We've been asked by a university movement lab for a set of finger extensions: something worn on the right hand that makes all five digits 100 mm longer, so they can study how people learn to use a changed body. It has to be passive, because the wearer's own joints must do all the moving. Volunteers will stack blocks and set pegs of up to 60 g, indoors, for about an hour at a time. Allow for a 5 N pinch near the tips, the same sideways on thumb and index, and a 10 N tug if something snags. The whole thing should stay under 200 g. Middle finger joints must still bend 90°, the thumb's 50°, and the wrist 50° up and down.

One set has to suit a range of small adults, reset between people without tools. Fingertips are about 18 x 15 mm (thumb), 15 x 12.5 (index and middle), 14 x 12 (ring) and 12.5 x 10.5 (little). The first finger segments are 15 to 21 mm thick and the wrist is about 170 mm round. From that middle joint to the fingertip, plan for 45-60 mm on the thumb, 40-55 index, 45-60 middle, 42-55 ring and 35-50 little. It mustn't drop off when the hand hangs down, and the other hand must be able to get it all off within seconds.

I expect five sets a year at about €1,500 each, and I don't want more than €3,000 spent before the first one ships, including anything we make just to make it. We have printers of several kinds, a mill, a lathe, a laser cutter, a casting bench and a sewing machine, and the usual outside suppliers for moulding, sheet metal, castings and turned parts.

The designer's answer:

## What 100 mm does to a finger

The pinch acts about 12 mm behind the new tip, 94 mm ahead of the skin's root. With the middle finger's module at full length that is 34 + 23 + 94 = 151 mm from the middle joint, so 5 N asks 0.76 N m of that joint and, 38 mm further back, 0.95 N m of the knuckle. A 20 N press with a bare fingertip 50 mm from the joint asks 1 N m, so this is ordinary work. There are no motors to size. The problem is passing that moment into soft fingers.

Sideways, the thumb is worst: 5 N x (39 + 16 + 94) mm = 0.75 N m.

## Holding on to the finger

| Question | Option | What it gives | Verdict |
|---|---|---|---|
| Grip | Thimble alone, about 11 mm of wall | 5 x 88 / 11 = 40 N on the fingertip | Hurts |
| | Thimble with a stiff tongue back to the middle joint | 5 x 94 / 29 = 16 N on the finger's back, index at its shortest | Chosen |
| Middle joint | Splint across it | No bending | Fails the 90° |
| | Hinge beside it, on a saddle | 100° fingers, 55° thumb | Chosen |
| Extension | Silicone where the foam now lies | 41 cm³, about 40 g more: 215 g | Over 200 g |
| | Stiff back, foam, silicone skin | 175 g in all | Chosen |
| Length lock | Screw pressing on the tongue | One friction face; its force goes toward the finger | Loses |
| | Nut inside the tongue, drawn up to the roof | Two faces, nothing on the finger | Chosen |

Each digit gets a module: an extension whose tongue telescopes under a shell, and a saddle on the first segment, hinged to the shell's ears. The price of the tongue is that each digit's last joint is held straight.

## The extension

The core is a thimble, a tongue behind it and a trough ahead. On the large size the trough's back is 5 mm thick at its middle, and its flanks are 2 mm thick at mid-depth. Foam fills the gripping side, under silicone of about 15 Shore A that is 3 mm thick at the middle. The fingertip sinks 2 mm into a 5 mm foam pad, which puts its end 100 mm from the new tip. A strip of putty covers the thimble's edge under the finger's pulp.

Bending peaks where the tongue meets the ring, so the tongue's edges sweep into it with a 14 mm radius. The core is printed on its back, so that its layers run along the finger and the pinch doesn't pull them apart. At three times the pinch, 15 N, I estimate 19 to 34 MPa along the layers, against about 35 MPa for the print. That needs a test.

## One knob for the length

A 7 mm square steel T-nut slides in a tunnel in the tongue's back. An M3 bolt, its head pressed into a star knob about 12 mm across, draws the nut and the tunnel's 1.3 mm ledges against the shell's 2 mm roof. A closed 0.8 mm floor keeps steel off the finger.

- Light setting, 0.05 N m: about 60 N of clamp. Two faces at 0.25 friction hold 30 N.
- Creep of 0.015 mm costs about 17 N on the disc spring. 43 x 0.5 = 21 N is left, against the 10 N tug.
- Hardest twist, 0.2 N m: 240 N over 25.3 mm² of ledge is 9.5 MPa.

The slot's ends stop the slide. Travel is 16 mm, 20 mm on the middle finger and 15 mm on the little finger.

At full length the middle and little tongues still lie 9 mm under their shells. The nut reaches 9 mm behind the shell's front, so it stays wholly under the ledges; 1 mm more of travel would bring its rear edge out. The shell's length sets the shortest fit. Index and middle share a 34 mm shell, and with 6 mm of fingertip ahead of it the index can't go below 40 mm. The little finger's limit is 29 + 6 = 35 mm. Shells of 35 and 31 mm would put the hinge 1 and 2 mm behind the joint on the shortest of these fingers.

## Hinge and saddle

Two shouldered 3.2 mm pins turn in 3.4 mm holes in the ears. Their heads are sunk on the finger's side and their tails are heat-staked flush in the saddle's arms, so nothing can unclip. The index's sideways load, 5 x 144 mm = 0.72 N m, puts 33 N on each pin at 21.5 mm spacing. On 0.55 mm of straight bore that is 33 / (3.2 x 0.55) = 19 MPa.

Thimble wall, shell, arms and play add up to a 25.6 mm wide saddle on an 18.4 mm finger. The saddles therefore lean inward at the rear, but they still nearly touch.

## Elastic loops and the wrist

One elastic loop per digit pulls the saddle toward the wrist, and through it seats the thimble. A module weighs up to about 0.35 N, and half a 60 g block adds 0.3 N. I estimate that the loop pulls at least 0.8 N, so the module should stay on when the hand hangs. The loops run at 1.1 to 2.4 times their free length over the wrist's and knuckles' range, and the cord bears 3 times.

Every loop ends on one plate, sewn to one cuff, so opening the cuff slackens all five. Five separate anchors would need five releases. The plate has three hooks per digit for coarse setting, with a 1 mm gate that keeps the 1.4 mm cord in when slack. A toothed wedge in a 14° taper does the fine setting. Its gaps close from 1.1 to 0.3 mm, so the teeth never leave the cord and its own pull locks them.

## Making five sets a year

One simple injection mould could use up the €3,000, and each piece that is shaped to a finger comes in four or five sizes. So the hard parts are printed and the skins are cast in printed moulds. Index and middle share skin, foam, shell and saddle; their cores differ in the tongue.

| Pieces per set | Material | Process | What it asks of the shape |
|---|---|---|---|
| 5 cores | PETG | Filament printed on the back | Flat back, thin bridged floor |
| 5 skins | Silicone | Cast cold round core and foam | Dimples in the core as keys |
| 5 pulps, 5 pads | Foam | Cut from sheet | Flat, one thickness |
| 5 shells, 5 saddles, 10 pins | PETG; saddles and pins PET | Filament printed; saddles tumbled | Rounded edges at the skin |
| 5 knobs, tensioners, wedges, beads | PETG | Filament printed | A flat to print on |
| 1 wrist plate | PETG | Printed on its front rim, tumbled | Rim and hooks rise at 45° |
| 5 T-nuts | Stainless 304 | Laser cut, drilled, tapped, tumbled | Square, fits any way round |
| Cuff, hook tab | Foam-backed loop fabric, hook tape | Cut and sewn | Flat strips |

Bought: M3 x 6 bolts, washers, disc springs, 2 x 4 mm grooved pins, elastic cord and mounting putty.

## Putting it together, and on

Glue the foam into the core, cast the skin, then fit pad and putty. Slide the saddle over the ears, put the pins in from inside and stake them. Push the T-nut in from the tongue's tail, slide the tongue into the shell, and add washer, spring and knob. Thread and knot the loops last.

To fit a wearer, close the cuff, seat each fingertip, set the hinge beside the joint and tighten the knob. Then hook each loop onto the plate and draw it tight through its wedge. To change a worn saddle, the pins are drilled out.

## Check against the brief

| Target | Verdict |
|---|---|
| 100 mm longer | Met if the pad sinks 2 mm as planned; how far the foam gives is to be tested |
| Under 200 g | Met, 175 g estimated |
| Joints 90° and 50° | Met, 100° and 55°; the hinge can be set beside the joint at every planned finger length |
| Wrist 50° up and down | Met for bending alone, 60°; missed with the wrist also fully toward the little finger, where the plate's rim presses into the hand by about 4 mm. I estimate that the rim clears the hand by about 1 mm with the wrist fully back, and touches it by up to 0.9 mm at the wrist's other end stops |
| Finger lengths | Met: thumb 45-61, index 40-56, middle 43-63, ring 41-57 and little 35-50 mm. The short ends are 34 + 6 = 40 mm on the index and 29 + 6 = 35 mm on the little finger, whose slide stops at 50 mm to keep its nut under the ledges |
| Fingertip sizes | Met; the bores are 0.5 to 1 mm wider |
| First segments and wrist | Met; the saddles are 17 to 23 mm wide inside and open toward the palm, and the cuff closes at 170 mm |
| 60 g blocks, 5 N pinch | To be tested; I expect 2 to 3.5 mm of bend at the tip |
| 5 N sideways | To be tested; I expect about 12 N at the index's weakest setting |
| 10 N tug | Clamp holds 21 N; not shown for the loop, whose two strands pull 2 x 1.3 = 2.6 N at 3 times their length, the most the cord bears. 10 N would overstretch it or draw the module off the finger, so a stronger cord, or a slack inelastic one beside it, must be worked out before release; saddles to be tested |
| Stays on, hand hanging | To be tested; I estimate 0.8 N of pull against 0.65 N with a block |
| An hour's comfort, off in seconds | To be tested on people |
| Reset without tools | Met: knob, wedge and hooks |
| Price and outlay | Not costed; material, hours and moulds must be added up against €1,500 a set and €3,000 of outlay before anything is ordered. Printing, printed moulds and shared sizes serve it |

Weak spots:

- The fingers stay slightly fanned, because the saddles meet.
- A hard sideways knock of about 12 N near the index's tip would bring the shell's ears near the print's limit, so the first samples get knocked on purpose. This stays open: if the ears crack, they must be made thicker, and the saddles wider to match, before a set ships.

Two I don't accept. The loops aren't shown to hold the 10 N tug, and need the stronger or second cord named in the table. And with the wrist fully back and fully toward the little finger at once, the plate's rim presses into the hand by about 4 mm. The plate must sit further back on the cuff before a set goes to your volunteers; how far has to be worked out, and so has the way the loops then clear the cuff's front edge with the wrist bent forward. Each loop gets longer by twice as much as the plate moves. The model has neither change yet.

design.py (build123d, millimetres) builds the pieces and their assembly, and ends with product, the parts list, where each made piece names the folder of its shop programs. Its other words: bodies: what moves as one, the first standing still; joins: how the copies of a body hold; joints: a tree, each at 0 in the pose drawn; stops: copies that meet at the end of a range; cables: drawn only; order: each copy with the way it comes from, and how far; show: about six seconds of the product at work; stands: false if it is held, hung or bolted down; mounted: what a wall, door or bench holds; part_of: the larger machine; yearly: how many are made in a year; spec: the ratings, loads, sizes and flows of such a product; drives: what moves each axis; tools: tool points with their payload. Part 1 of 2:

FILE: design.py
"""Passive finger-extension exoskeleton for a small right hand: five modules, five elastic loops, one wrist unit.

A module is an extension (stiff back, foam pulp, silicone skin) whose tongue telescopes under a shell; the shell is hinged to a saddle,
and an elastic loop draws the saddle toward the wrist plate. In a module's pieces z runs to the tip and -y is the back.
"""
import math
from collections import namedtuple

from build123d import *

# ---------------------------------------------------------------- sizes of the modules
# wide, deep: the skin's oval; shell: its length ahead of the hinge; saddle: its length behind the hinge;
# bore, bore_deep: the thimble's oval inside, and pulp: the foam's thickness
Size = namedtuple("Size", "wide deep shell saddle bore bore_deep pulp")
THUMB = Size(wide=22, deep=17, shell=39, saddle=17, bore=18.5, bore_deep=15.5, pulp=8)
LARGE = Size(wide=21, deep=18, shell=34, saddle=18, bore=16, bore_deep=13, pulp=8)
RING = Size(wide=19, deep=17, shell=35, saddle=16, bore=14.5, bore_deep=12.5, pulp=8)
LITTLE = Size(wide=17, deep=15, shell=29, saddle=14, bore=13, bore_deep=11, pulp=6)
PLAY = 0.3  # between printed faces that run on each other
EASE = 0.5  # radius of the edges that meet the wearer's skin

# Extension: z = 0 at the skin's root
ADDED = 100
LAP = 6  # skin round the fingertip
TIP = LAP + ADDED
FLARE = 12  # over which the skin's root narrows to its shank
ROOT_SKIN, BACK_SKIN, PULP_SKIN = 1.3, 2, 3  # silicone over thimble, bone and foam
PAD, PAD_SUNK, PAD_PLAY = 5, 2, 0.2  # the cord's pull sinks the fingertip so far into its pad
SEAT = 2  # wall on which the pad lies
PAD_AT = LAP - PAD_SUNK
THIMBLE_TOP = PAD_AT + PAD + SEAT
NECK = 4  # taper from thimble to bone
CORE_WALL = 1.2  # of the thimble and the tongue's flanks
BONE_FLANK, BONE_EDGE = 2, 2.5  # the bone is a trough for the foam: its flanks' thickness, and the y of their edges
BONE_RISE, BONE_RAMP = 1, 30  # the flanks deepen toward the thimble
KEY_HOLE, KEY_DEEP, KEYS_AT = 4, 1.5, (45, 80)  # dimples that key the silicone
TONGUE_EDGE, TAIL_EDGE = 3, -2  # y of the tongue's edges: deep at the ring, where they carry the pinch, and above the finger's widest line at the tail
TAIL_LONG, TAIL_EASE, TAIL_TAPER = 4, 0.5, 10  # the tongue's end is eased where it bears on the finger's back
RING_BACK = 5  # whole ring behind the skin: the finger's pulp rests in it, and the mould shuts on it
ROOT_ROUND = 14  # the tongue's edges sweep into the ring, where the pinch bends them most
PUTTY, PUTTY_WIDE, PUTTY_LIP = 2, 0.5, 0.4  # its length, its share of the bore's width, and what laps over the ring
CROWN_FLAT, CROWN_STEP, CROWN_RAMP = 7, 1.7, 3  # the tongue's back is flat under the clamp, and runs out toward the skin
# The T-nut slides in a tunnel in the tongue's back, under two ledges; a closed floor keeps steel and slot off the finger
FLOOR, TIP_GAP, LEDGE, SHANK_SLOT, TUNNEL_PLAY = 0.8, 0.5, 1.3, 3.3, 0.4
TEE, TEE_THICK, TEE_CORNER = 7, 1.9, 0.8

# Shell: z = 0 at the hinge
SHELL_WALL, SHELL_ROOF, SHELL_HEM = 1.5, 2, 0.5  # the last: y of its lower edges
SHELL_BACK = 5  # the roof begins here, clear of the finger joint
EAR_ROOT = 1.5  # the ears slope up to this far under the crown
HINGE_UP = 1.8  # hinge above the finger's centre line
EAR, EAR_LONG, EAR_SLOPE = 3.6, 12, 35
KNOB_BACK = 5.5  # knob from the shell's front

# Hinge pin: a shouldered rivet, sunk in the ear from inside and heat-staked flush in the saddle's arm
PIVOT, PIVOT_HEAD, PIVOT_LAND, PIVOT_TAIL, PIVOT_STAKE = 3.2, 4.4, 0.2, 2.2, 3.4
PIVOT_PLAY, TAIL_PLAY = 0.2, 0.1

# Knob, on the head of a hexagon bolt ISO 4017 M3x6. Through a disc spring and a washer ISO 7089 it draws T-nut, ledges and roof together.
# Set lightly, 0.05 N m gives 60 N and holds 30 N of pull on two faces; the fingers' most, 0.2 N m, gives 240 N, 9 MPa on the ledges and 8 MPa on the roof.
# The spring lies flat after 0.15 mm, at 150 N; bedding in and creep of 0.015 mm cost 17 N, and leave the light setting 21 N of hold
SCREW, SCREW_PITCH, SCREW_LENGTH, HEAD_HIGH, HEX_FLATS = 3, 0.5, 6, 2, 5.5
WASHER, WASHER_BORE, WASHER_THICK = 7, 3.2, 0.5
DISC, DISC_THICK, DISC_FREE = 6, 0.3, 0.45  # the spring, drawn pressed flat, and its free height
SCREW_HOLE, HEAD_PROUD, HEX_PLAY = 3.4, 0.2, 0.2
HEAD_RIB, HEAD_PRESS = 1.6, 0.3  # ribs in the pocket, and how much the head, pressed in hot, crushes them across its flats
KNOB_BALL, KNOB_MIDDLE = 9.4, 2.5
POINTS, POINTS_ACROSS, POINTS_HIGH, POINTS_ROOT = 6, 12.4, 7.4, 7.6

# Saddle: origin on the hinge
SADDLE_WALL = 1.6
SADDLE_NARROW, SADDLE_LEAN_AT = 1.5, 6  # each cheek leans in by this much, from so far behind the hinge, toward the finger and away from the next saddle
BAND_FRONT, CHEEK_DOWN, CHEEK_LONG, CHEEK_UP = 6.5, 6, 6, 3.2  # the cheeks are flat from this far below the hinge to this far above
ARM_END, ARMPIT_ROUND = 3.2, 4.5
ARM_ROOT, ARM_ROOT_ROUND, ARM_ROOT_EASE = 1, 2.5, 1.5  # behind the ear each arm thickens inward by this much, in a hollow and a crest of these radii
BAND_HUG = 0.5  # at the rear the band's inside is round, like the finger, down to this far above the hinge
BAND_FLARE, BAND_FLARE_LONG, BAND_ROUND = 0.5, 3.5, 0.7  # its rear mouth opens away from the skin, and no edge there is square
FLANGE, FLANGE_HIGH = 1.6, 0.6
EYE, EYE_LUG, EYE_IN, EYE_UP, EYE_ROUND = 2.2, 4.8, 2.1, 0.8, 0.7

# ---------------------------------------------------------------- cords and tensioners
# Soft knitted elastic on a core of spandex threads, which bears 3 times its length: a strand pulls 0.4 N at 1.1 times, and 1.3 N at 3 times
# With the wrist bent back and the loop just straight, 30 mm more is drawn through the tensioner: the loops, thumb first, are then 131, 127, 153, 116 and 123 mm free.
# Over all poses their ways run 146-224, 153-277, 176-313, 138-280 and 140-260 mm, which is 1.1 to 2.4 times that.
# A loop so pulls 0.8 N at least on a module that weighs 0.35 N, 1.1 to 1.4 N with the hand straight, and 2 N at most
CORD = 1.4
LOCK_LONG, LOCK_WIDE, LOCK_HIGH, LOCK_EDGE = 16, 10, 7, 1.5
CHANNEL_HIGH, CHANNEL_REAR, CHANNEL_FRONT, TAPER, TAPER_END = 2.2, 3.2, 7.6, 14, 2.5  # the last: z where it is widest
NOSE = (LOCK_HIGH - CHANNEL_HIGH) / 4  # the floor ends in a full round, where one strand turns back
# That strand dives in again behind a round bar and leaves by the front mouth, so the two pulls are in line and the body lies along them
GUIDE_WIDE, GUIDE_GAP, GUIDE_BAR, MOUTH_ROUND = 2.2, 1.8, 1.6, 0.8
SLOT_TOP, SLOT_FOOT, SLOT_NECK, SLOT_END = 5.6, 7.6, 0.6, -6.8  # dovetail in which the wedge's thumb slide runs
SLIDE_PROUD = 0.8
GRIPS, GRIP_PITCH, GRIP_WIDE, GRIP_DEEP = 3, 1.8, 0.8, 0.4  # grooves across the slide, for the thumb
WEDGE_TEETH, TOOTH_PITCH, TOOTH_DEEP, PINCH = 3, 1.4, 0.35, 0.7
WEDGE_IN, WEDGE_OUT = 1.6, 1.6  # each strand's gap goes from 0.3 to 1.1: the teeth never leave the cord, so its pull draws the wedge shut
WEDGE_REAR = SLOT_END + WEDGE_IN
WEDGE_FRONT = WEDGE_REAR + WEDGE_TEETH * TOOTH_PITCH
PIN, PIN_LONG, PIN_RIDGES, RIDGE = 2, 4, 2.15, 0.3  # grooved pin DIN 1473 2x4, in a drilled hole of its own size
PIN_AT = WEDGE_FRONT + WEDGE_OUT + PIN / 2
GUIDE_AT = (CHANNEL_HIGH / 2 + NOSE, LOCK_LONG / 2 - GUIDE_BAR / 2 - 0.1)
GUIDE_SILL = GUIDE_AT[1] - GUIDE_BAR / 2 - GUIDE_GAP
BEAD, BEAD_LONG, BEAD_BORE = 5, 3, 2.4
CORD_UP = BEAD / 2 + 0.4  # of the cords and their eyes, above the wrist plate

# ---------------------------------------------------------------- wrist unit: z = 0 at the wrist's axis
CUFF_WIDE, CUFF_THICK, CUFF_FRONT, CUFF_CORNER = 40, 3, -2, 8
BACK_RADIUS, BACK_ANGLE, SIDE_RADIUS, CUFF_FLAT = 40, 28, 17, 4.5  # the wrist's oval, inside the cuff
FLAP_ANGLE = 32
TAB_WIDE, TAB_THICK, TAB_CORNER, TAB_ANGLE = 20, 1.5, 9.5, 52
PLATE_FRONT, PLATE_LONG, PLATE_THICK, PLATE_CORNER = -3, 32, 1.6, 3
PLATE_SIDE = 30  # degrees round the wrist's side
# The front rim turns up at 45 degrees, well behind the cuff's edge, and so lies along the back of the raised hand
RIM_HIGH, RIM_FLAT, RIM_CORNER = 5.2, 1.8, 4
RIM_BEND, RIM_ROUND = 2.5, 0.6
RIM_FOOT = PLATE_FRONT - (PLATE_THICK + RIM_HIGH - RIM_FLAT)
RIM_EYES, RIM_EYE_ROUND = 5.6, 0.4  # a pair of eyes, so far apart, keeps each loop on its way in every pose of the wrist
HOOK_WIDE, HOOK_HIGH, HOOK_LONG, HOOK_THROAT, HOOK_STEM = 3, 4.4, 8, 1.7, 5
HOOK_GATE, HOOK_BARB, HOOK_ROUND, HOOK_EASE = 1, 0.9, 0.4, 0.3  # the cord is pulled in under a barb, and stays there when slack
HOOK_FIRST, HOOK_PITCH, HOOKS = 7.5, 9.5, 3
# A back-stitched seam runs all round the plate, and passes under each row of hooks inside the cuff
STITCH_HOLE, STITCH_PITCH, STITCHES_ROUND, STITCHES_ALONG, SEAM_FRONT, SEAM_CLEAR = 1.2, 4.4, 17, 6, -10.5, 2.4

# ---------------------------------------------------------------- the pose
WRIST, ARM_LEAN, ARM_TILT, HAND_LEAN, HAND_TILT = (-5, 0, 90), -10, -10, 4, 30
# hinge: its place; lean (to the right), tilt (to the back), roll, bend of the hinge; first: length of the segment under the saddle;
# aside: its knuckle, to the right of the saddle's middle; shortest, out, longest: least, present and greatest length of bare tongue.
# From hinge to fingertip the modules, thumb first, then fit 45-61, 40-56, 43-63, 41-57 and 35-50 mm
Digit = namedtuple("Digit", "size hinge lean tilt roll bend first aside shortest out longest")
DIGITS = {
    "Thumb": Digit(THUMB, (-53, 18, 129), -16.5, -37.5, -70, 24, 32, 0, 0, 4, 16),
    "Index": Digit(LARGE, (-30, -34, 175), -11.5, -21, -5, 31, 41, -2.5, 0, 13, 16),
    "Middle": Digit(LARGE, (0.5, -44, 167), 4, 0, 2, 28, 38, 1.5, 3, 22, 23),
    "Ring": Digit(RING, (25, -33, 157), 6, -14, 6, 34, 35, 0.5, 0, 5, 16),
    "Little": Digit(LITTLE, (49.5, -15, 144), 26, -25, 9, 31, 26, 2, 0, 4, 15),  # 1 mm more would bring the T-nut out from under its ledges
}
# row: the hooks' distance round the plate from its crown; hook: the one in use; bead: its side of the row and its z;
# lock: the tensioner's distance from the rim, its roll, and how far the hand's back lifts it; bight: the spare loop, in the tensioner's coordinates
Route = namedtuple("Route", "row hook bead lock roll lift bight")
ROUTES = {
    "Thumb": Route(-31, 2, (1, 11), 26, 15, 1, [(-4, -4, 12), (-9, -11, 14), (-8, -17, 10), (-1, -14, 9), (3, -6, 12)]),
    "Index": Route(-7, 0, (1, -10), 41, -25, 1.5, [(-3, -1, 17), (4, -4, 33), (6, -7, 50), (1, -10, 58), (-3, -13, 49), (3, -9, 31), (6, -3, 18)]),
    "Middle": Route(5.5, 2, (-1, -20), 21, 10, 0, [(-4, -3, 18), (1, -6, 27), (10, -8, 28), (18, -9, 21), (13, -7, 14), (6, -3, 11)]),
    "Ring": Route(15, 1, (1, -10), 25, 20, 3, [(-3, -3, 17), (-8, -10, 33), (-4, -16, 44), (4, -20, 43), (6, -15, 30), (3, -5, 16)]),
    "Little": Route(30, 2, (-1, -10), 27, 15, 3.5, [(-7, -3, 14), (-13, -5, 25), (-9, -8, 35), (1, -12, 37), (6, -11, 27), (4, -4, 14)]),
}
LIFTED = {("Ring", 1): 2, ("Little", -1): 10}  # strands that the back of the hand lifts out of the straight line, right (1) or left (-1)

# ---------------------------------------------------------------- the wearer: rows of z, x from and to, y from and to
FOREARM_ROWS = [(-106, -34, 32, -26, 26), (-78, -32, 27.5, -23, 23), (-52, -30, 25.5, -21.5, 21.5), (-27, -31, 30.5, -21.8, 21.8), (-3, -31.6, 31.6, -21.8, 21.8)]
PALM_ROWS = [(1, -29, 30, -14, 19), (11, -32, 33, -14.5, 20), (23, -34, 36, -13.5, 19.5), (35, -32, 40, -12, 17), (45, -28, 40, -10.5, 15), (54, -27, 30, -8, 13.5), (63, -24, 12, -1, 10)]
WRIST_WIDE, WRIST_THICK, KNUCKLE, THUMB_BASE = 62, 40, 17, 24
# A small adult's digits: breadth and thickness of the tip and of the second segment, and the first segment's diameter
Finger = namedtuple("Finger", "tip tip_thick second second_thick first")
FINGERS = {THUMB: Finger(18, 15, 18.5, 16.5, 20.8), LARGE: Finger(15, 12.5, 16, 14.5, 18.4), RING: Finger(14, 12, 14.5, 13.5, 16.8), LITTLE: Finger(12.5, 10.5, 13, 12, 15.4)}
WEB_AT, WEB_WAY = (-20, 2, 0), (-2, 2.6, 0)  # skin between thumb and index
WEB_ROWS = [(0, 4, 55, -9, 9), (13, 8, 44, -8, 8), (26, 14, 35, -5.5, 5.5), (38, 19, 30, -3, 3)]


def thimble_half(size):
    return size.bore / 2 + CORE_WALL


def shell_halves(size):
    """Half the shell's width, inside and outside."""
    inner = thimble_half(size) + PLAY
    return inner, inner + SHELL_WALL


def back_of(size, half):
    """Half the depth of that oval round the fingertip which is twice half wide: bore, thimble and the skin's root run parallel."""
    return half - (size.bore - size.bore_deep) / 2


def crown(size):
    """Height of the tongue's back, on which the shell's roof lies."""
    return size.bore_deep / 2 + FLOOR + TIP_GAP + TEE_THICK + LEDGE


def saddle_sizes(size):
    """Half the width outside, and the height of the band's back above the hinge."""
    return shell_halves(size)[1] + PIVOT_PLAY + SADDLE_WALL, thimble_half(size) - HINGE_UP + SADDLE_WALL


def eye_place(size):
    half, high = saddle_sizes(size)
    return half - SADDLE_NARROW - EYE_IN, -high - EYE_UP


def oval(size, half):
    with BuildSketch(mode=Mode.PRIVATE) as section:
        SlotOverall(2 * half, 2 * back_of(size, half))
    return section.sketch


def arch(half, high, radius, foot):
    """A section with a flat back and round shoulders, down to y = foot."""
    with BuildSketch(mode=Mode.PRIVATE) as section:
        with Locations((0, -high)):
            Rectangle(2 * half, high + foot, align=(Align.CENTER, Align.MIN))
        fillet(section.vertices().group_by(Axis.Y)[0], radius)
    return section.sketch


def shoulder(size):
    return thimble_half(size) - CROWN_FLAT / 2


def shank(size, under, start):
    """The oval shank with its round tip, so far under the skin's face."""
    wide, deep, dome = size.wide - 2 * under, size.deep - 2 * under, TIP - size.wide / 2
    with BuildPart(mode=Mode.PRIVATE) as rod:
        with BuildSketch(Plane.XY.offset(start)):
            SlotOverall(wide, deep)
        extrude(amount=dome - start)
        with BuildSketch(Plane.XY.offset(dome)):
            SlotOverall(wide, deep)
            split(bisect_by=Plane.YZ, keep=Keep.BOTTOM)
        revolve(axis=Axis((0, 0, dome), (0, 1, 0)), revolution_arc=180)
    return rod.part


def rooted_shank(size, half, under, taper):
    """A root as long as the thimble, which tapers to the shank."""
    with BuildPart(mode=Mode.PRIVATE) as part:
        extrude(oval(size, half), amount=THIMBLE_TOP)
        with BuildSketch(Plane.XY.offset(THIMBLE_TOP)):
            add(oval(size, half))
        with BuildSketch(Plane.XY.offset(THIMBLE_TOP + taper)):
            SlotOverall(size.wide - 2 * under, size.deep - 2 * under)
        loft()
        add(shank(size, under, THIMBLE_TOP + taper))
    return part.part


def pulp(size):
    """The foam on the gripping side, as it is cut: its palm face on z = 0, its round end toward +y."""
    wide, long = size.wide - 2 * (BACK_SKIN + BONE_FLANK), TIP - size.wide / 2 - THIMBLE_TOP
    with BuildPart(mode=Mode.PRIVATE) as part:
        with BuildSketch():
            Rectangle(wide, long, align=(Align.CENTER, Align.MIN))
            with Locations((0, long)):
                Circle(wide / 2)
        extrude(amount=size.pulp)
    return part.part


def pulp_place(size):
    return Pos(0, size.deep / 2 - PULP_SKIN, THIMBLE_TOP) * Rot(90, 0, 0)


def bone(size):
    """Thimble, neck and the trough along the back, as silicone and foam meet them."""
    half = thimble_half(size)
    with BuildPart(mode=Mode.PRIVATE) as part:
        add(rooted_shank(size, half, BACK_SKIN, NECK))
        with BuildSketch(Plane.YZ):
            Polygon((half, THIMBLE_TOP), (half, TIP), (BONE_EDGE, TIP), (BONE_EDGE, THIMBLE_TOP + BONE_RAMP), (BONE_EDGE + BONE_RISE, THIMBLE_TOP), align=None)
        extrude(amount=half + 1, both=True, mode=Mode.SUBTRACT)
        add(pulp_place(size) * pulp(size), mode=Mode.SUBTRACT)
        with Locations(Plane.XZ.offset(size.deep / 2 - BACK_SKIN)):
            with Locations(*[(0, z) for z in KEYS_AT]):
                Hole(KEY_HOLE / 2, KEY_DEEP)
    return part.part


def tongue_outside(size, long):
    """Ring and tongue before they are opened: the thimble's oval, with a thicker back for the clamp."""
    half = thimble_half(size)
    with BuildPart(mode=Mode.PRIVATE) as part:
        with BuildSketch():
            add(oval(size, half + CROWN_STEP))
        with BuildSketch(Plane.XY.offset(-CROWN_RAMP)):
            add(oval(size, half + CROWN_STEP + CROWN_RAMP))
        loft()
        with BuildSketch(Plane.XY.offset(-CROWN_RAMP)):
            add(oval(size, half + CROWN_STEP + CROWN_RAMP))
        extrude(amount=CROWN_RAMP - long)
        with BuildSketch():
            add(oval(size, half))
            add(arch(half, crown(size), shoulder(size), 0))
        extrude(amount=-long, mode=Mode.INTERSECT)
    return part.part


def palm_opening(size, long, tail=TAIL_EDGE):
    """What is cut from the palm side behind the ring, and leaves the tongue."""
    half = thimble_half(size)
    with BuildPart(mode=Mode.PRIVATE) as opening:
        with BuildSketch(Plane.YZ) as side:
            Polygon((TONGUE_EDGE, -RING_BACK), (tail, -long), (half + ROOT_ROUND, -long), (half + ROOT_ROUND, -RING_BACK), align=None)
            fillet(side.vertices().sort_by_distance((TONGUE_EDGE, -RING_BACK, 0))[0], ROOT_ROUND)
        extrude(amount=half + 1, both=True)
    return opening.part


def core(digit):
    size = digit.size
    long, travel = size.shell - SHELL_BACK + digit.shortest, digit.longest - digit.shortest
    front = -digit.shortest - KNOB_BACK
    with BuildPart() as part:
        add(bone(size))
        add(tongue_outside(size, long))
        with BuildSketch(Plane.XY.offset(-long)):
            add(oval(size, size.bore / 2))
        extrude(amount=long + PAD_AT + PAD, mode=Mode.SUBTRACT)
        add(palm_opening(size, long), mode=Mode.SUBTRACT)
        # The tongue's inner edges and the thimble's mouth are rounded
        mouth = Face(oval(size, size.bore / 2).wire())
        fillet([e for e in part.edges(Select.NEW) if -long < e.center().Z and mouth.distance_to((*tuple(e @ 0.5)[:2], 0)) < 0.01], EASE)
        with BuildSketch(Plane.XY.offset(-long)):
            add(oval(size, size.bore / 2 + TAIL_EASE))
        extrude(amount=TAIL_LONG, taper=TAIL_TAPER, mode=Mode.SUBTRACT)
        # Tunnel for the T-nut, which is pushed in from the tail; under the slot it is deeper, and clears the bolt's tip
        for reach, deep in ((long, TEE_THICK + PLAY), (travel + TEE / 2 + PLAY + SCREW / 2, TEE_THICK + TIP_GAP)):
            with BuildSketch(Plane.XZ.offset(crown(size) - LEDGE)) as tunnel:
                with Locations((0, front + TEE / 2 + PLAY)):
                    Rectangle(TEE + TUNNEL_PLAY, reach, align=(Align.CENTER, Align.MAX))
                fillet(tunnel.vertices().group_by(Axis.Y)[-1], TEE_CORNER)
            extrude(amount=-deep, mode=Mode.SUBTRACT)
        # Slot for the shank of the bolt ISO 4017 M3; its ends stop the slide
        with BuildSketch(Plane.XZ.offset(crown(size))):
            with Locations((0, front - travel / 2)):
                SlotOverall(travel + SCREW, SHANK_SLOT, rotation=90)
        extrude(amount=-LEDGE, mode=Mode.SUBTRACT)
    return part.part


def skin_outside(size):
    root = thimble_half(size) + ROOT_SKIN
    return rooted_shank(size, root, 0, FLARE) if root > size.wide / 2 + 0.1 else shank(size, 0, 0)


def skin(size):
    with BuildPart() as part:
        add(skin_outside(size))
        add(bone(size), mode=Mode.SUBTRACT)
        add(pulp_place(size) * pulp(size), mode=Mode.SUBTRACT)
    return part.part


def pad(size):
    with BuildPart() as part:
        extrude(oval(size, (size.bore - PAD_PLAY) / 2), amount=PAD)
    return part.part


def putty(digit):
    """A roll of mounting putty on the ring's edge, under the finger's pulp."""
    size, half, own_core = digit.size, thimble_half(digit.size), core(digit)
    rim = own_core.faces().sort_by(Axis.Y)[-1].vertices().sort_by(Axis.Z)[0].Z
    with BuildPart() as part:
        with BuildSketch(Plane.XY.offset(rim + PUTTY / 2)):
            add(oval(size, half + PUTTY_LIP))
            add(oval(size, size.bore / 2), mode=Mode.SUBTRACT)
            Rectangle(PUTTY_WIDE * size.bore, 2 * half, align=(Align.CENTER, Align.MIN), mode=Mode.INTERSECT)
        extrude(amount=-PUTTY)
        add(own_core, mode=Mode.SUBTRACT)
    return part.part


def shell(size):
    inner, outer = shell_halves(size)
    top, foot = crown(size) + SHELL_ROOF, EAR - HINGE_UP
    heel = Vector(-HINGE_UP, 0) + Vector(-EAR, 0).rotate(Axis.Z, EAR_SLOPE)
    with BuildPart() as part:
        with BuildSketch(Plane.XY.offset(-EAR - 1)):
            add(arch(outer, top, shoulder(size) + SHELL_WALL, foot + 1))
            add(arch(inner, crown(size), shoulder(size), foot + 1), mode=Mode.SUBTRACT)
        extrude(amount=size.shell + EAR + 1)
        # Side view: roof and the two ears
        with BuildSketch(Plane.YZ) as side:
            with BuildLine():
                Polyline((foot, 0), (foot, EAR), (SHELL_HEM, EAR_LONG), (SHELL_HEM, size.shell), (-top - 1, size.shell), (-top - 1, SHELL_BACK), (EAR_ROOT - top, SHELL_BACK), heel)
                ThreePointArc(heel, (-HINGE_UP, -EAR), (foot, 0))
            make_face()
            fillet([side.vertices().sort_by_distance(p)[0] for p in ((EAR_ROOT - top, SHELL_BACK, 0), heel, (foot, EAR, 0), (SHELL_HEM, EAR_LONG, 0), (SHELL_HEM, size.shell, 0))], EAR_ROOT)
        extrude(amount=outer + 1, both=True, mode=Mode.INTERSECT)
        # The inner edges are rounded all round, which also leads the tongue in
        room = arch(inner, crown(size), shoulder(size), foot + 1).face()
        fillet([e for e in part.edges(Select.NEW) if room.distance_to((*tuple(e @ 0.5)[:2], 0)) < 0.01], EASE)
        with Locations(Plane.XZ.offset(top)):
            with Locations((0, size.shell - KNOB_BACK)):
                Hole(SCREW_HOLE / 2, SHELL_ROOF)
        # Holes for the hinge pins, whose heads are sunk on the finger's side
        head, bore = (PIVOT_HEAD + PLAY) / 2, (PIVOT + PIVOT_PLAY) / 2
        sunk = inner + PIVOT_LAND + TAIL_PLAY
        with BuildSketch(Plane.XY.shift_origin((0, -HINGE_UP, 0))):
            Polygon((0, 0), (outer + 1, 0), (outer + 1, bore), (sunk + head - bore, bore), (sunk, head), (0, head), align=None)
            mirror(about=Plane.YZ)
        revolve(axis=Axis((0, -HINGE_UP, 0), (1, 0, 0)), mode=Mode.SUBTRACT)
    return part.part


def saddle_body(size, rows, ruled):
    """A round-backed body through rows of z, each cheek's lean, the height of its upright flank, and its depth under the saddle's outside."""
    half, high = saddle_sizes(size)
    with BuildPart(mode=Mode.PRIVATE) as body:
        for z, narrow, flank, under in rows:
            with BuildSketch(Plane.XY.offset(z)):
                add(arch(half - narrow - under, high - under, high - flank - under, CHEEK_DOWN + 1))
        loft(ruled=ruled)
    return body.part


def arm_tangent(corner, turn):
    """Where the line from a corner of the side view touches the arm's round end."""
    corner = Vector(corner)
    return (corner.normalized() * ARM_END).rotate(Axis.Z, turn * math.degrees(math.acos(ARM_END / corner.length)))


def saddle(size):
    half, high = saddle_sizes(size)
    rear, ears = -size.saddle, -EAR - PLAY
    cheek, armpit = (CHEEK_DOWN, rear + CHEEK_LONG), (-ARM_END - 1, -BAND_FRONT)
    # The finger's room flares at the rear, is round under the band, and wide enough for the ears between the arms
    band = [(rear, SADDLE_NARROW, BAND_HUG, SADDLE_WALL - BAND_FLARE), (rear + BAND_FLARE_LONG, SADDLE_NARROW * (1 - BAND_FLARE_LONG / (ears - rear)), BAND_HUG, SADDLE_WALL)]
    with BuildPart(mode=Mode.PRIVATE) as hollow:
        add(saddle_body(size, band + [(z, ARM_ROOT, CHEEK_UP, SADDLE_WALL) for z in (ears, ears / 2, 0, ARM_END / 2, ARM_END + 1)], ruled=False))
        with BuildSketch(Plane.XZ.offset(high + 1)):
            with Locations((0, ears - ARM_ROOT_ROUND)):
                RectangleRounded(2 * (half - SADDLE_WALL), size.shell, ARM_ROOT_ROUND, align=(Align.CENTER, Align.MIN))
        extrude(amount=-high - CHEEK_DOWN - 2)
        fillet(hollow.edges(Select.NEW).filter_by(lambda e: e.center().Y < CHEEK_DOWN), ARM_ROOT_EASE)
    room = hollow.part
    with BuildPart() as part:
        add(saddle_body(size, [(rear, SADDLE_NARROW, CHEEK_UP, 0), (-SADDLE_LEAN_AT, 0, CHEEK_UP, 0), (ARM_END + 1, 0, CHEEK_UP, 0)], ruled=True))
        # Side view: the band, and a cheek that narrows to the arm
        with BuildSketch(Plane.YZ) as side:
            with BuildLine():
                Polyline(arm_tangent(cheek, 1), cheek, (CHEEK_DOWN, rear), (-high - 1, rear), (-high - 1, -BAND_FRONT), armpit, arm_tangent(armpit, -1))
                ThreePointArc(arm_tangent(armpit, -1), (0, ARM_END), arm_tangent(cheek, 1))
            make_face()
            for corner, radius in ((armpit, ARMPIT_ROUND), (cheek, 3), ((CHEEK_DOWN, rear), 2)):
                fillet(side.vertices().sort_by_distance((*corner, 0))[0], radius)
        extrude(amount=half + 1, both=True, mode=Mode.INTERSECT)
        # Rear flange with an eye for the cord at each corner, rounded at both mouths
        x, y = eye_place(size)
        with BuildSketch(Plane.XY.offset(-size.saddle)):
            with Locations((0, y - FLANGE_HIGH)):
                Rectangle(2 * x, high, align=(Align.CENTER, Align.MIN))
            with Locations((x, y), (-x, y)):
                Circle(EYE_LUG / 2)
                Rectangle(EYE_LUG, high, align=(Align.CENTER, Align.MIN))
                Circle(EYE / 2, mode=Mode.SUBTRACT)
        extrude(amount=FLANGE)
        fillet(part.edges().filter_by(GeomType.CIRCLE).filter_by(lambda e: abs(e.radius - EYE / 2) < 0.01), EYE_ROUND)
        # The room's edges are rounded all round
        outside = part.part.shell()
        add(room, mode=Mode.SUBTRACT)
        fillet([e for e in part.edges() if all(body.distance_to(e @ share) < 0.01 for body in (outside, room) for share in (0.3, 0.7))], BAND_ROUND)
        # Countersunk holes, in which the hinge pins are staked
        with Locations(Plane.YZ.offset(half), Plane.ZY.offset(half)):
            CounterSinkHole((PIVOT_TAIL + TAIL_PLAY) / 2, PIVOT_STAKE / 2, 2 * SADDLE_WALL, 90)
    return part.part


def hinge_pin(staked):
    """z = 0 at its head. The shoulder leaves the ear free to turn; before staking the tail is plain, and longer by the same volume."""
    head, shoulder_at, tail, stake = PIVOT_HEAD / 2, SHELL_WALL + PIVOT_PLAY, PIVOT_TAIL / 2, PIVOT_STAKE / 2
    end, cone = shoulder_at + SADDLE_WALL, stake - tail
    upset = cone * (stake**2 + stake * tail + tail**2) / (3 * tail**2) - cone
    last = [(tail, end - cone), (stake, end), (0, end)] if staked else [(tail, end + upset), (0, end + upset)]
    with BuildPart() as part:
        with BuildSketch(Plane.XZ):
            Polygon((0, 0), (head, 0), (head, PIVOT_LAND), (PIVOT / 2, PIVOT_LAND + head - PIVOT / 2), (PIVOT / 2, shoulder_at), (tail, shoulder_at), *last, align=None)
        revolve(axis=Axis.Z)
    return part.part


def make_hinge_pin():
    return hinge_pin(staked=True)


def make_thumb_core():
    return core(DIGITS["Thumb"])


def make_index_core():
    return core(DIGITS["Index"])


def make_middle_core():
    return core(DIGITS["Middle"])


def make_ring_core():
    return core(DIGITS["Ring"])


def make_little_core():
    return core(DIGITS["Little"])


def make_thumb_skin():
    return skin(THUMB)


def make_large_skin():
    return skin(LARGE)


def make_ring_skin():
    return skin(RING)


def make_little_skin():
    return skin(LITTLE)


def make_thumb_pulp():
    return pulp(THUMB)


def make_large_pulp():
    return pulp(LARGE)


def make_ring_pulp():
    return pulp(RING)


def make_little_pulp():
    return pulp(LITTLE)


def make_thumb_pad():
    return pad(THUMB)


def make_large_pad():
    return pad(LARGE)


def make_ring_pad():
    return pad(RING)


def make_little_pad():
    return pad(LITTLE)


def make_thumb_shell():
    return shell(THUMB)


def make_large_shell():
    return shell(LARGE)


def make_ring_shell():
    return shell(RING)


def make_little_shell():
    return shell(LITTLE)


def make_thumb_saddle():
    return saddle(THUMB)


def make_large_saddle():
    return saddle(LARGE)


def make_ring_saddle():
    return saddle(RING)


def make_little_saddle():
    return saddle(LITTLE)


def make_knob():
    """z = 0 at its flat."""
    with BuildPart() as part:
        with BuildSketch(Plane.XZ):
            with Locations((0, KNOB_MIDDLE)):
                Ellipse(POINTS_ACROSS / 2, POINTS_HIGH / 2)
            split(bisect_by=Plane.YZ)
        revolve(axis=Axis.Z)
        with BuildSketch() as star:
            Polygon(*[Vector((POINTS_ROOT if k % 2 else POINTS_ACROSS + 1) / 2, 0).rotate(Axis.Z, k * 180 / POINTS) for k in range(2 * POINTS)], align=None)
            fillet(star.vertices(), 0.5)
        extrude(amount=KNOB_BALL, mode=Mode.INTERSECT)
        with Locations((0, 0, KNOB_MIDDLE)):
            Sphere(KNOB_BALL / 2)
        split(bisect_by=Plane.XY)
        # Ribbed pocket for the head of the bolt ISO 4017 M3, which stands proud and bears on the disc spring itself
        with BuildSketch():
            RegularPolygon((HEX_FLATS + HEX_PLAY) / 2, 6, major_radius=False)
            with PolarLocations((HEX_FLATS - HEAD_PRESS + HEAD_RIB) / 2, 6, start_angle=30):
                Circle(HEAD_RIB / 2, mode=Mode.SUBTRACT)
        extrude(amount=HEAD_HIGH - HEAD_PROUD, mode=Mode.SUBTRACT)
    return part.part


def make_screw():
    with BuildPart() as part:
        with BuildSketch():
            RegularPolygon(HEX_FLATS / 2, 6, major_radius=False)
        extrude(amount=HEAD_HIGH)
        Cylinder(SCREW / 2, SCREW_LENGTH, align=(Align.CENTER, Align.CENTER, Align.MAX))
    return part.part


def make_t_nut():
    """A square plate, tapped M3, which goes into the tunnel any way round and cannot turn there."""
    with BuildPart() as part:
        with BuildSketch():
            RectangleRounded(TEE, TEE, TEE_CORNER)
            Circle(SCREW / 2, mode=Mode.SUBTRACT)
        extrude(amount=TEE_THICK)
    return part.part


def washer(outside, thick):
    with BuildPart() as part:
        with BuildSketch():
            Circle(outside / 2)
            Circle(WASHER_BORE / 2, mode=Mode.SUBTRACT)
        extrude(amount=thick)
    return part.part


def channel_half(z):
    """Half the width of the tensioner's tapered channel."""
    return max(CHANNEL_REAR / 2, CHANNEL_FRONT / 2 - max(TAPER_END - z, 0) * math.tan(math.radians(TAPER)))


def dovetail(less=0.0, proud=0.0):
    top, foot, face = SLOT_TOP / 2 - less, SLOT_FOOT / 2 - less, -LOCK_HIGH / 2
    flank = [(top, face - proud), (top, face + SLOT_NECK), (foot, face + SLOT_NECK + foot - top), (foot, -CHANNEL_HIGH / 2 - less)]
    return Polygon(*flank, *[(-x, y) for x, y in flank[::-1]], align=None)


def make_tensioner():
    end = LOCK_LONG / 2
    throat = TAPER_END - (CHANNEL_FRONT - CHANNEL_REAR) / 2 / math.tan(math.radians(TAPER))
    with BuildPart() as part:
        Box(LOCK_WIDE, LOCK_HIGH, LOCK_LONG)
        fillet(part.edges().filter_by(Axis.Z), LOCK_EDGE)
        chamfer(part.faces().filter_by(Axis.Z).edges(), LOCK_EDGE / 3)
        with BuildSketch(Plane.XZ) as channel:
            Polygon((0, -end), (CHANNEL_REAR / 2 + EASE, -end), *[(channel_half(z), z) for z in (EASE - end, throat, TAPER_END, end)], (0, end), align=None)
            mirror(about=Plane.YZ)
            fillet(channel.vertices().filter_by(lambda v: abs(v.Y + end - EASE) < 0.01), 2 * EASE)
        extrude(amount=CHANNEL_HIGH / 2, both=True, mode=Mode.SUBTRACT)
        # The floor's round end, between two cheeks that keep the strand on it
        with BuildSketch(Plane.YZ):
            with Locations((LOCK_HIGH / 2 - NOSE, NOSE - end)):
                Rectangle(2 * NOSE, NOSE, align=(Align.CENTER, Align.MAX))
                Circle(NOSE, mode=Mode.SUBTRACT)
            # The roof's edge, under which the other strand leaves
            with Locations((-CHANNEL_HIGH / 2 - MOUTH_ROUND, MOUTH_ROUND - end)):
                Rectangle(MOUTH_ROUND, MOUTH_ROUND, align=(Align.MIN, Align.MAX))
                Circle(MOUTH_ROUND, mode=Mode.SUBTRACT)
        extrude(amount=CHANNEL_REAR / 2 + EASE, both=True, mode=Mode.SUBTRACT)
        # Guide eye in the floor's front end, between a rounded sill and the bar
        with BuildSketch(Plane.YZ):
            with Locations((LOCK_HIGH / 2, GUIDE_SILL - NOSE)):
                Rectangle(2 * NOSE, end, align=(Align.MAX, Align.MIN))
            with Locations((LOCK_HIGH / 2 - NOSE, GUIDE_SILL - NOSE)):
                Circle(NOSE, mode=Mode.SUBTRACT)
            with Locations(GUIDE_AT):
                Circle(GUIDE_BAR / 2, mode=Mode.SUBTRACT)
        extrude(amount=GUIDE_WIDE / 2, both=True, mode=Mode.SUBTRACT)
        with BuildSketch(Plane.XY.offset(SLOT_END)):
            dovetail()
        extrude(amount=LOCK_LONG, mode=Mode.SUBTRACT)
        with BuildSketch(Plane.XZ):
            with Locations((0, PIN_AT)):
                Circle(PIN / 2)
        extrude(amount=-LOCK_HIGH / 2, mode=Mode.SUBTRACT)
    return part.part


def make_wedge():
    """Drawn where it pinches both strands, in the tensioner's coordinates."""
    flank = [(channel_half(WEDGE_REAR) - PINCH - TOOTH_DEEP, WEDGE_REAR)]
    for k in range(WEDGE_TEETH):
        crest, valley = WEDGE_REAR + (k + 0.75) * TOOTH_PITCH, WEDGE_REAR + (k + 1) * TOOTH_PITCH
        flank += [(channel_half(crest) - PINCH, crest), (channel_half(valley) - PINCH - TOOTH_DEEP, valley)]
    with BuildPart() as part:
        with BuildSketch(Plane.XY.offset(WEDGE_REAR)):
            dovetail(less=PLAY, proud=SLIDE_PROUD)
        extrude(amount=LOCK_LONG / 2 - WEDGE_REAR)
        with BuildSketch(Plane.XZ.offset(CHANNEL_HIGH / 2 + PLAY)):
            Polygon((0, WEDGE_REAR), *flank, (0, WEDGE_FRONT), align=None)
            mirror(about=Plane.YZ)
        extrude(amount=-CHANNEL_HIGH)
        with BuildSketch(Plane.XZ.offset(LOCK_HIGH / 2 + SLIDE_PROUD)):
            with Locations((0, (WEDGE_REAR + LOCK_LONG / 2) / 2)):
                with GridLocations(0, GRIP_PITCH, 1, GRIPS):
                    Rectangle(SLOT_TOP, GRIP_WIDE)
        extrude(amount=-GRIP_DEEP, mode=Mode.SUBTRACT)
    return part.part


def make_pin():
    with BuildPart() as part:
        Cylinder(PIN / 2, PIN_LONG, align=(Align.CENTER, Align.CENTER, Align.MIN))
        chamfer(part.edges().filter_by(GeomType.CIRCLE), 0.2)
        # The lips of its three grooves stand proud, and bite
        with BuildSketch(Plane.XY.offset(0.2)):
            with PolarLocations((PIN_RIDGES - RIDGE) / 2, 3, start_angle=90):
                Circle(RIDGE / 2)
        extrude(amount=PIN_LONG - 0.8)
    return part.part


def make_bead():
    with BuildPart() as part:
        Sphere(BEAD / 2)
        Box(BEAD, BEAD, BEAD_LONG, mode=Mode.INTERSECT)
        Hole(BEAD_BORE / 2)
    return part.part


# The way round the wrist, as runs of (radius, degrees) or (0, length) of the cuff's inner face
SIN, COS = math.sin(math.radians(BACK_ANGLE)), math.cos(math.radians(BACK_ANGLE))
WRIST_HALF = BACK_RADIUS * (1 - COS) + CUFF_FLAT * SIN + SIDE_RADIUS * COS
OVERLAP = CUFF_THICK + TAB_THICK
TIGHTER = OVERLAP * SIN / (1 - SIN)
CUFF_RUNS = [(BACK_RADIUS, 2 * BACK_ANGLE), (0, CUFF_FLAT), (SIDE_RADIUS, 180 - 2 * BACK_ANGLE), (0, CUFF_FLAT), (BACK_RADIUS, 2 * BACK_ANGLE), (0, CUFF_FLAT),
             (SIDE_RADIUS, 90 - BACK_ANGLE), (0, (OVERLAP + TIGHTER) * COS), (SIDE_RADIUS - TIGHTER, 90 - BACK_ANGLE), (0, CUFF_FLAT), (BACK_RADIUS + OVERLAP, FLAP_ANGLE)]
CUFF_START = Location((BACK_RADIUS * SIN, WRIST_HALF - BACK_RADIUS * (1 - COS), 0), (0, 0, 180 - BACK_ANGLE))
TAB_RUNS = [(BACK_RADIUS, TAB_ANGLE)]
PLATE_RUNS = [(BACK_RADIUS, BACK_ANGLE), (0, CUFF_FLAT), (SIDE_RADIUS, PLATE_SIDE)]
CROWN = Location((0, -WRIST_HALF, 0))
PLATE_TOP = CUFF_THICK + PLATE_THICK


def round_wrist(start, runs, out):
    """The line that follows the runs, so far outside the cuff's inner face."""
    point, way = (start * Pos(0, -out)).position, start.x_axis.direction
    with BuildLine(mode=Mode.PRIVATE) as line:
        for radius, amount in runs:
            run = JernArc(point, way, radius + out, amount) if radius else Line(point, point + way * amount)
            point, way = run @ 1, run % 1
    return Wire(line.edges())


def band(start, runs, inner, outer):
    a, b = round_wrist(start, runs, inner), round_wrist(start, runs, outer)
    return Face(Wire([*a.edges(), *b.edges(), Edge.make_line(a @ 0, b @ 0), Edge.make_line(a @ 1, b @ 1)]))


PLATE_LINE = round_wrist(CROWN, PLATE_RUNS, PLATE_TOP)


def on_plate(round_by):
    """The frame on the plate's face, level with the wrist's axis and so far round from the crown; -y points out of the plate."""
    share, side = abs(round_by) / PLATE_LINE.length, math.copysign(1, round_by)
    point, way = PLATE_LINE @ share, PLATE_LINE % share
    return Plane((side * point.X, point.Y, 0), x_dir=(way.X, side * way.Y, 0), z_dir=(0, 0, 1)).location


def make_cuff():
    end = round_wrist(CUFF_START, CUFF_RUNS, CUFF_THICK / 2) @ 1
    with BuildPart() as part:
        with BuildSketch(Plane.XY.offset(CUFF_FRONT)):
            add(band(CUFF_START, CUFF_RUNS, 0, CUFF_THICK))
        extrude(amount=CUFF_WIDE, dir=(0, 0, -1))
        fillet([part.edges().sort_by_distance((end.X, end.Y, z))[0] for z in (CUFF_FRONT, CUFF_FRONT - CUFF_WIDE)], CUFF_CORNER)
    return part.part


def make_tab():
    end, front = round_wrist(CUFF_START, TAB_RUNS, CUFF_THICK + TAB_THICK / 2) @ 1, CUFF_FRONT - (CUFF_WIDE - TAB_WIDE) / 2
    with BuildPart() as part:
        with BuildSketch(Plane.XY.offset(front)):
            add(band(CUFF_START, TAB_RUNS, CUFF_THICK, OVERLAP))
        extrude(amount=TAB_WIDE, dir=(0, 0, -1))
        fillet([part.edges().sort_by_distance((end.X, end.Y, z))[0] for z in (front, front - TAB_WIDE)], TAB_CORNER)
    return part.part


def hook():
    """A horn that leans toward the elbow. The cord turns round a round post in its throat, behind a barb."""
    post, barb = HOOK_STEM - HOOK_WIDE / 2, HOOK_LONG - HOOK_BARB
    with BuildPart(mode=Mode.PRIVATE) as horn:
        with BuildSketch(Plane.YZ) as side:
            Polygon((0.5, 0.5), (-HOOK_HIGH, -HOOK_HIGH), (-HOOK_HIGH, -HOOK_LONG), (-HOOK_GATE, -HOOK_LONG), (-HOOK_GATE, -barb), (-HOOK_THROAT, HOOK_THROAT - HOOK_GATE - barb), (-HOOK_THROAT, -post), (0.5, -post), align=None)
            fillet(side.vertices().group_by(Axis.X)[0], 2 * HOOK_ROUND)
            fillet(side.vertices().filter_by(lambda v: abs(v.X + HOOK_GATE) < 0.01), HOOK_ROUND)
        extrude(amount=HOOK_WIDE / 2, both=True)
        fillet(horn.edges().filter_by(lambda e: abs(e.center().X) > 1 and max((e @ 0).Y, (e @ 1).Y) < -HOOK_GATE / 2), HOOK_EASE)
        with BuildSketch(Plane.XZ.offset(-0.5)):
            with Locations((0, -post)):
                Circle(HOOK_WIDE / 2)
                Rectangle(HOOK_WIDE, HOOK_WIDE, align=(Align.CENTER, Align.MAX), mode=Mode.INTERSECT)
        extrude(amount=HOOK_THROAT + 0.5)
    return horn.part


def stitches():
    """The seam's holes: each one's distance round the plate, and its z."""
    grid = [((i - (STITCHES_ROUND - 1) / 2) * STITCH_PITCH, SEAM_FRONT - k * STITCH_PITCH) for i in range(STITCHES_ROUND) for k in range(STITCHES_ALONG)
            if i in (0, STITCHES_ROUND - 1) or k in (0, STITCHES_ALONG - 1)]
    return [(round_by, z) for round_by, z in grid if all(abs(round_by - route.row) > SEAM_CLEAR for route in ROUTES.values())]

def make_wrist_plate():
    horn, rear, side = hook(), PLATE_FRONT - PLATE_LONG, on_plate(PLATE_LINE.length)
    heel, root = (PLATE_THICK, RIM_FOOT), (0, RIM_FOOT - PLATE_THICK * math.tan(math.radians(45 / 2)))
    brow, crest = (RIM_FLAT - RIM_HIGH, PLATE_FRONT), [(-RIM_HIGH, PLATE_FRONT), (-RIM_HIGH, PLATE_FRONT - PLATE_THICK)]
    with BuildPart() as part:
        # Section along the arm, rounded all along the skin's side
        with BuildSketch(Plane.YZ.shift_origin(on_plate(0).position)) as section:
            Polygon((PLATE_THICK, rear), heel, brow, *crest, root, (0, rear), align=None)
            for corners, radius in (([heel], RIM_BEND), ([brow, root], RIM_BEND - PLATE_THICK), (crest, RIM_ROUND)):
                fillet([section.vertices().sort_by_distance((*corner, 0))[0] for corner in corners], radius)
        sweep(path=PLATE_LINE)
        # The corners of plate and rim, and the edges round them
        fillet(part.edges().sort_by_distance((side * Pos(0, PLATE_THICK / 2, rear)).position)[0], PLATE_CORNER)
        with BuildSketch(Plane(side)):
            with Locations((-RIM_CORNER, RIM_CORNER - RIM_HIGH - RIM_ROUND / 2)):
                Rectangle(2 * RIM_CORNER, 2 * RIM_CORNER, align=(Align.MIN, Align.MAX))
                Circle(RIM_CORNER, mode=Mode.SUBTRACT)
        extrude(amount=RIM_FOOT, mode=Mode.SUBTRACT)
        end = part.faces().filter_by(lambda f: Plane(side).to_local_coords(f.center()).X > -RIM_CORNER)
        fillet([e for e in end.edges() if sum(e in f.edges() for f in end) == 1], EASE)
        mirror(about=Plane.YZ)
        # Eyes in the rim, rounded at both mouths
        with Locations(*[on_plate(route.row + step) * Pos(0, -CORD_UP, 0) for route in ROUTES.values() for step in (-RIM_EYES / 2, RIM_EYES / 2)]):
            Hole(EYE / 2, -RIM_FOOT)
        fillet(part.edges(Select.NEW), RIM_EYE_ROUND)
        with Locations(*[on_plate(route.row) * Pos(0, 0, -HOOK_FIRST - k * HOOK_PITCH) for route in ROUTES.values() for k in range(HOOKS)]):
            add(horn)
        with Locations(*[on_plate(round_by) * Pos(0, 0, z) * Rot(90, 0, 0) for round_by, z in stitches()]):
            Hole(STITCH_HOLE / 2, 2 * PLATE_THICK)
    return part.part


# ---------------------------------------------------------------- frames of the pose
ARM = Pos(WRIST) * Rot(0, ARM_LEAN, 0) * Rot(ARM_TILT, 0, 0)
HAND = Pos(WRIST) * Rot(0, HAND_LEAN, 0) * Rot(HAND_TILT, 0, 0)
HINGE = {name: Pos(d.hinge) * Rot(0, d.lean, 0) * Rot(d.tilt, 0, 0) * Rot(0, 0, d.roll) for name, d in DIGITS.items()}
SHELL = {name: HINGE[name] * Pos(0, HINGE_UP, 0) for name in DIGITS}
ROOT = {name: SHELL[name] * Pos(0, 0, d.size.shell + d.out) for name, d in DIGITS.items()}
CLAMP = {name: SHELL[name] * Pos(0, 0, d.size.shell - KNOB_BACK) * Rot(90, 0, 0) for name, d in DIGITS.items()}
T_NUT = {name: CLAMP[name] * Pos(0, 0, crown(d.size) - LEDGE - TEE_THICK) for name, d in DIGITS.items()}
ROOF = {name: CLAMP[name] * Pos(0, 0, crown(d.size) + SHELL_ROOF) for name, d in DIGITS.items()}
BOLT = {name: ROOF[name] * Pos(0, 0, WASHER_THICK + DISC_THICK) * Rot(0, 0, 30) for name in DIGITS}
KNOB = {name: BOLT[name] * Pos(0, 0, HEAD_PROUD) for name in DIGITS}
PIVOTS = {name: [HINGE[name] * Rot(0, 90 * side, 0) * Pos(0, 0, shell_halves(d.size)[0]) for side in (-1, 1)] for name, d in DIGITS.items()}
SADDLE = {name: HINGE[name] * Rot(d.bend, 0, 0) for name, d in DIGITS.items()}
BASE = {name: SADDLE[name] * Pos(d.aside, HINGE_UP, -d.first) for name, d in DIGITS.items()}
ROW = {name: ARM * on_plate(route.row) for name, route in ROUTES.items()}


def at(frame, x=0.0, y=0.0, z=0.0):
    return (frame * Pos(x, y, z)).position


def way(frame, x, y, z):
    return (at(frame, x, y, z) - at(frame)).normalized()


def eye(name, side, ahead=0.0):
    """A point on the axis of the saddle's left (-1) or right (1) eye, so far ahead of its rear mouth."""
    size = DIGITS[name].size
    x, y = eye_place(size)
    return at(SADDLE[name], side * x, y, ahead - size.saddle)


def rim_eye(name, side, z=PLATE_FRONT):
    """A point on the axis of the digit's left (-1) or right (1) eye in the plate's rim."""
    return at(ARM * on_plate(ROUTES[name].row + side * RIM_EYES / 2), 0, -CORD_UP, z)


def lock_frame(name):
    """The tensioner rides on the strand from the rim to the saddle's right eye."""
    route, rim = ROUTES[name], rim_eye(name, 1)
    along = (eye(name, 1) - rim).normalized()
    line = Plane(rim + along * route.lock, x_dir=Vector(0, 1, 0).cross(along), z_dir=along).location
    return line * Rot(0, 0, route.roll) * Pos(0, -route.lift, 0)


def bead_frame(name):
    """Behind the rim the bead lies beside the digit's hooks; ahead of it, on the strand to the tensioner."""
    route = ROUTES[name]
    side, z = route.bead
    if z < 0:
        return ARM * on_plate(route.row + side * (HOOK_WIDE + BEAD + PLAY) / 2) * Pos(0, -CORD_UP, z)
    rim = rim_eye(name, side)
    along = (at(LOCK[name], -CHANNEL_REAR / 2 + CORD / 2, 0, -LOCK_LONG / 2) - rim).normalized()
    return Plane(rim + along * z, z_dir=along).location


LOCK = {name: lock_frame(name) for name in DIGITS}
BEADS = {name: bead_frame(name) for name in DIGITS}


# ---------------------------------------------------------------- the wearer's hand
def flesh(rows, full=2.0):
    """A limb lofted through rows; full is 2 for an oval section and more for a flatter one."""
    def outline(z, x0, x1, y0, y1):
        bulge = lambda v: math.copysign(abs(v) ** (2 / full), v)
        turns = [(k + 0.5) * math.pi / 8 for k in range(16)]
        points = [((x0 + x1 + (x1 - x0) * bulge(math.cos(t))) / 2, (y0 + y1 + (y1 - y0) * bulge(math.sin(t))) / 2, z) for t in turns]
        return Wire([Edge.make_spline([Vector(p) for p in points], periodic=True, parameters=list(range(17)))])
    return Solid.make_loft([outline(*row) for row in rows])


def segment(stations, skew=0.0):
    """A finger segment through stations of z, half width, height of the back and depth of the palm side."""
    return Part([flesh([(z, skew * z - half, skew * z + half, -back, palm) for z, half, back, palm in stations])])


def wrist():
    with BuildPart(mode=Mode.PRIVATE) as part:
        with BuildSketch():
            Ellipse(WRIST_WIDE / 2, WRIST_THICK / 2)
            split(bisect_by=Plane.XZ)
        revolve(axis=Axis.X)
    return part.part


def make_forearm():
    with BuildPart() as part:
        add(flesh(FOREARM_ROWS, 2.25))
        split(bisect_by=Plane(ARM.inverse()))
        add(wrist(), mode=Mode.SUBTRACT)
    return part.part


def base_diameter(name):
    return THUMB_BASE if name == "Thumb" else KNUCKLE


def first_outside(name):
    d = DIGITS[name]
    r, base = FINGERS[d.size].first / 2, base_diameter(name) / 2 + 0.4
    return segment([(1, base, base, base), (d.first / 2, r + 0.2, r + 0.1, r + 1.5), (d.first - BAND_FRONT, r - 0.2, r + 0.1, r + 0.5), (d.first, r - 0.4, r - 1.5, r - 0.5), (d.first + 3, r - 2.5, r - 3.5, r - 3)], -d.aside / d.first)


def make_palm():
    with BuildPart() as part:
        add(flesh(PALM_ROWS, 2.7))
        add(Plane(WEB_AT, x_dir=(0, 0, 1), z_dir=WEB_WAY) * flesh(WEB_ROWS))
        add(HAND.inverse() * ARM * wrist(), mode=Mode.SUBTRACT)
        for name in DIGITS:
            socket = base_diameter(name) / 2
            with BuildSketch(Plane(HAND.inverse() * BASE[name] * Rot(90, 0, 0))):
                with Locations((0, socket)):
                    SlotCenterToCenter(2 * socket, 2 * socket, rotation=90)
                split(bisect_by=Plane.YZ)
            revolve(axis=Axis(HAND.inverse() * BASE[name]), mode=Mode.SUBTRACT)
    return part.part


def ball(diameter):
    with BuildPart() as part:
        Sphere(diameter / 2)
    return part.part


def first_segment(name):
    with BuildPart() as part:
        add(first_outside(name))
        Sphere(base_diameter(name) / 2, mode=Mode.SUBTRACT)
    return part.part


def middle_segment(name):
    """Its back lies against the tongue."""
    size = DIGITS[name].size
    a, back = FINGERS[size].second / 2, size.bore_deep / 2 - 0.1
    palm = FINGERS[size].second_thick - back
    steady = [(z, a, back, palm) for z in range(SHELL_BACK, size.shell - 8, 4)]
    return segment([(-5, a - 2.5, back - 2, palm - 3), (-2, a + 0.2, back + 0.3, palm), (1, a + 0.4, back + 0.5, palm + 0.3), *steady, (size.shell - 7, a - 0.5, back - 0.3, palm - 1)])


def fingertip(size):
    a, b = FINGERS[size].tip / 2, FINGERS[size].tip_thick / 2
    steady = [(z, a, b, b) for z in range(-24, 0, 4)]
    return segment([(3 - size.shell, a - 0.4, b - 0.4, b), *steady, (0, a - 0.3, b - 0.3, b - 0.3), (LAP - 2.5, a - 1.6, b - 1.6, b - 1.6), (LAP, a - 4.5, b - 3.8, b - 3.8)])


if __name__ == "__main__":
    large_skin, large_shell, large_saddle, large_pad, large_putty, large_tip = make_large_skin(), make_large_shell(), make_large_saddle(), make_large_pad(), putty(DIGITS["Middle"]), fingertip(LARGE)
    knob, screw, t_nut, tensioner, wedge, pin, bead, knuckle = make_knob(), make_screw(), make_t_nut(), make_tensioner(), make_wedge(), make_pin(), make_bead(), ball(KNUCKLE)
    large_pulp, large_middle, pivot = make_large_pulp(), middle_segment("Index"), make_hinge_pin()
    flat_washer, disc = washer(WASHER, WASHER_THICK), washer(DISC, DISC_THICK)
    assembly = Compound(children=[
        ARM * make_cuff(),  # Cuff-1
        ARM * make_tab(),  # Hook tab-1
        ARM * make_wrist_plate(),  # Wrist plate-1
        ROOT["Thumb"] * make_thumb_core(),  # Thumb core-1
        ROOT["Index"] * make_index_core(),  # Index core-1
        ROOT["Middle"] * make_middle_core(),  # Middle core-1
        ROOT["Ring"] * make_ring_core(),  # Ring core-1
        ROOT["Little"] * make_little_core(),  # Little core-1
        ROOT["Thumb"] * make_thumb_skin(),  # Thumb skin-1
        *[ROOT[name] * large_skin for name in ("Index", "Middle")],  # Large skin
        ROOT["Ring"] * make_ring_skin(),  # Ring skin-1
        ROOT["Little"] * make_little_skin(),  # Little skin-1
        ROOT["Thumb"] * pulp_place(THUMB) * make_thumb_pulp(),  # Thumb pulp-1
        *[ROOT[name] * pulp_place(LARGE) * large_pulp for name in ("Index", "Middle")],  # Large pulp
        ROOT["Ring"] * pulp_place(RING) * make_ring_pulp(),  # Ring pulp-1
        ROOT["Little"] * pulp_place(LITTLE) * make_little_pulp(),  # Little pulp-1
        ROOT["Thumb"] * Pos(0, 0, PAD_AT) * make_thumb_pad(),  # Thumb pad-1
        *[ROOT[name] * Pos(0, 0, PAD_AT) * large_pad for name in ("Index", "Middle")],  # Large pad
        ROOT["Ring"] * Pos(0, 0, PAD_AT) * make_ring_pad(),  # Ring pad-1
        ROOT["Little"] * Pos(0, 0, PAD_AT) * make_little_pad(),  # Little pad-1
        ROOT["Thumb"] * putty(DIGITS["Thumb"]),  # Thumb edge cover-1
        *[ROOT[name] * large_putty for name in ("Index", "Middle")],  # Large edge cover
        ROOT["Ring"] * putty(DIGITS["Ring"]),  # Ring edge cover-1
        ROOT["Little"] * putty(DIGITS["Little"]),  # Little edge cover-1
        SHELL["Thumb"] * make_thumb_shell(),  # Thumb shell-1
        *[SHELL[name] * large_shell for name in ("Index", "Middle")],  # Large shell
        SHELL["Ring"] * make_ring_shell(),  # Ring shell-1
        SHELL["Little"] * make_little_shell(),  # Little shell-1
        SADDLE["Thumb"] * make_thumb_saddle(),  # Thumb saddle-1
        *[SADDLE[name] * large_saddle for name in ("Index", "Middle")],  # Large saddle
        SADDLE["Ring"] * make_ring_saddle(),  # Ring saddle-1
        SADDLE["Little"] * make_little_saddle(),  # Little saddle-1
        *[place * pivot for name in DIGITS for place in PIVOTS[name]],  # Hinge pin
        KNOB["Thumb"] * knob,  # Thumb knob-1
        KNOB["Index"] * knob,  # Index knob-1
        KNOB["Middle"] * knob,  # Middle knob-1
        KNOB["Ring"] * knob,  # Ring knob-1
        KNOB["Little"] * knob,  # Little knob-1
        *[BOLT[name] * screw for name in DIGITS],  # Knob screw
        *[T_NUT[name] * t_nut for name in DIGITS],  # T-nut
        *[ROOF[name] * flat_washer for name in DIGITS],  # Washer
        *[ROOF[name] * Pos(0, 0, WASHER_THICK) * disc for name in DIGITS],  # Disc spring
        *[LOCK[name] * tensioner for name in DIGITS],  # Tensioner
        *[LOCK[name] * wedge for name in DIGITS],  # Tensioner wedge
        *[LOCK[name] * Pos(0, LOCK_HIGH / 2, PIN_AT) * Rot(90, 0, 0) * pin for name in DIGITS],  # Stop pin
        *[BEADS[name] * bead for name in DIGITS],  # Knot bead
        ARM * make_forearm(),  # Wearer forearm-1
        ARM * wrist(),  # Wearer wrist-1
        HAND * make_palm(),  # Wearer palm-1
        BASE["Thumb"] * ball(THUMB_BASE),  # Wearer thumb base-1
        BASE["Index"] * knuckle,  # Wearer index base-1
        BASE["Middle"] * knuckle,  # Wearer middle base-1
        BASE["Ring"] * knuckle,  # Wearer ring base-1
        BASE["Little"] * knuckle,  # Wearer little base-1
        BASE["Thumb"] * first_segment("Thumb"),  # Wearer thumb first-1
        BASE["Index"] * first_segment("Index"),  # Wearer index first-1
        BASE["Middle"] * first_segment("Middle"),  # Wearer middle first-1
        BASE["Ring"] * first_segment("Ring"),  # Wearer ring first-1
        BASE["Little"] * first_segment("Little"),  # Wearer little first-1
        SHELL["Thumb"] * middle_segment("Thumb"),  # Wearer thumb second-1
        *[SHELL[name] * large_middle for name in ("Index", "Middle")],  # Wearer large second
        SHELL["Ring"] * middle_segment("Ring"),  # Wearer ring second-1
        SHELL["Little"] * middle_segment("Little"),  # Wearer little second-1
        ROOT["Thumb"] * fingertip(THUMB),  # Wearer thumb tip-1
        *[ROOT[name] * large_tip for name in ("Index", "Middle")],  # Wearer large tip
        ROOT["Ring"] * fingertip(RING),  # Wearer ring tip-1
        ROOT["Little"] * fingertip(LITTLE),  # Wearer little tip-1
    ])
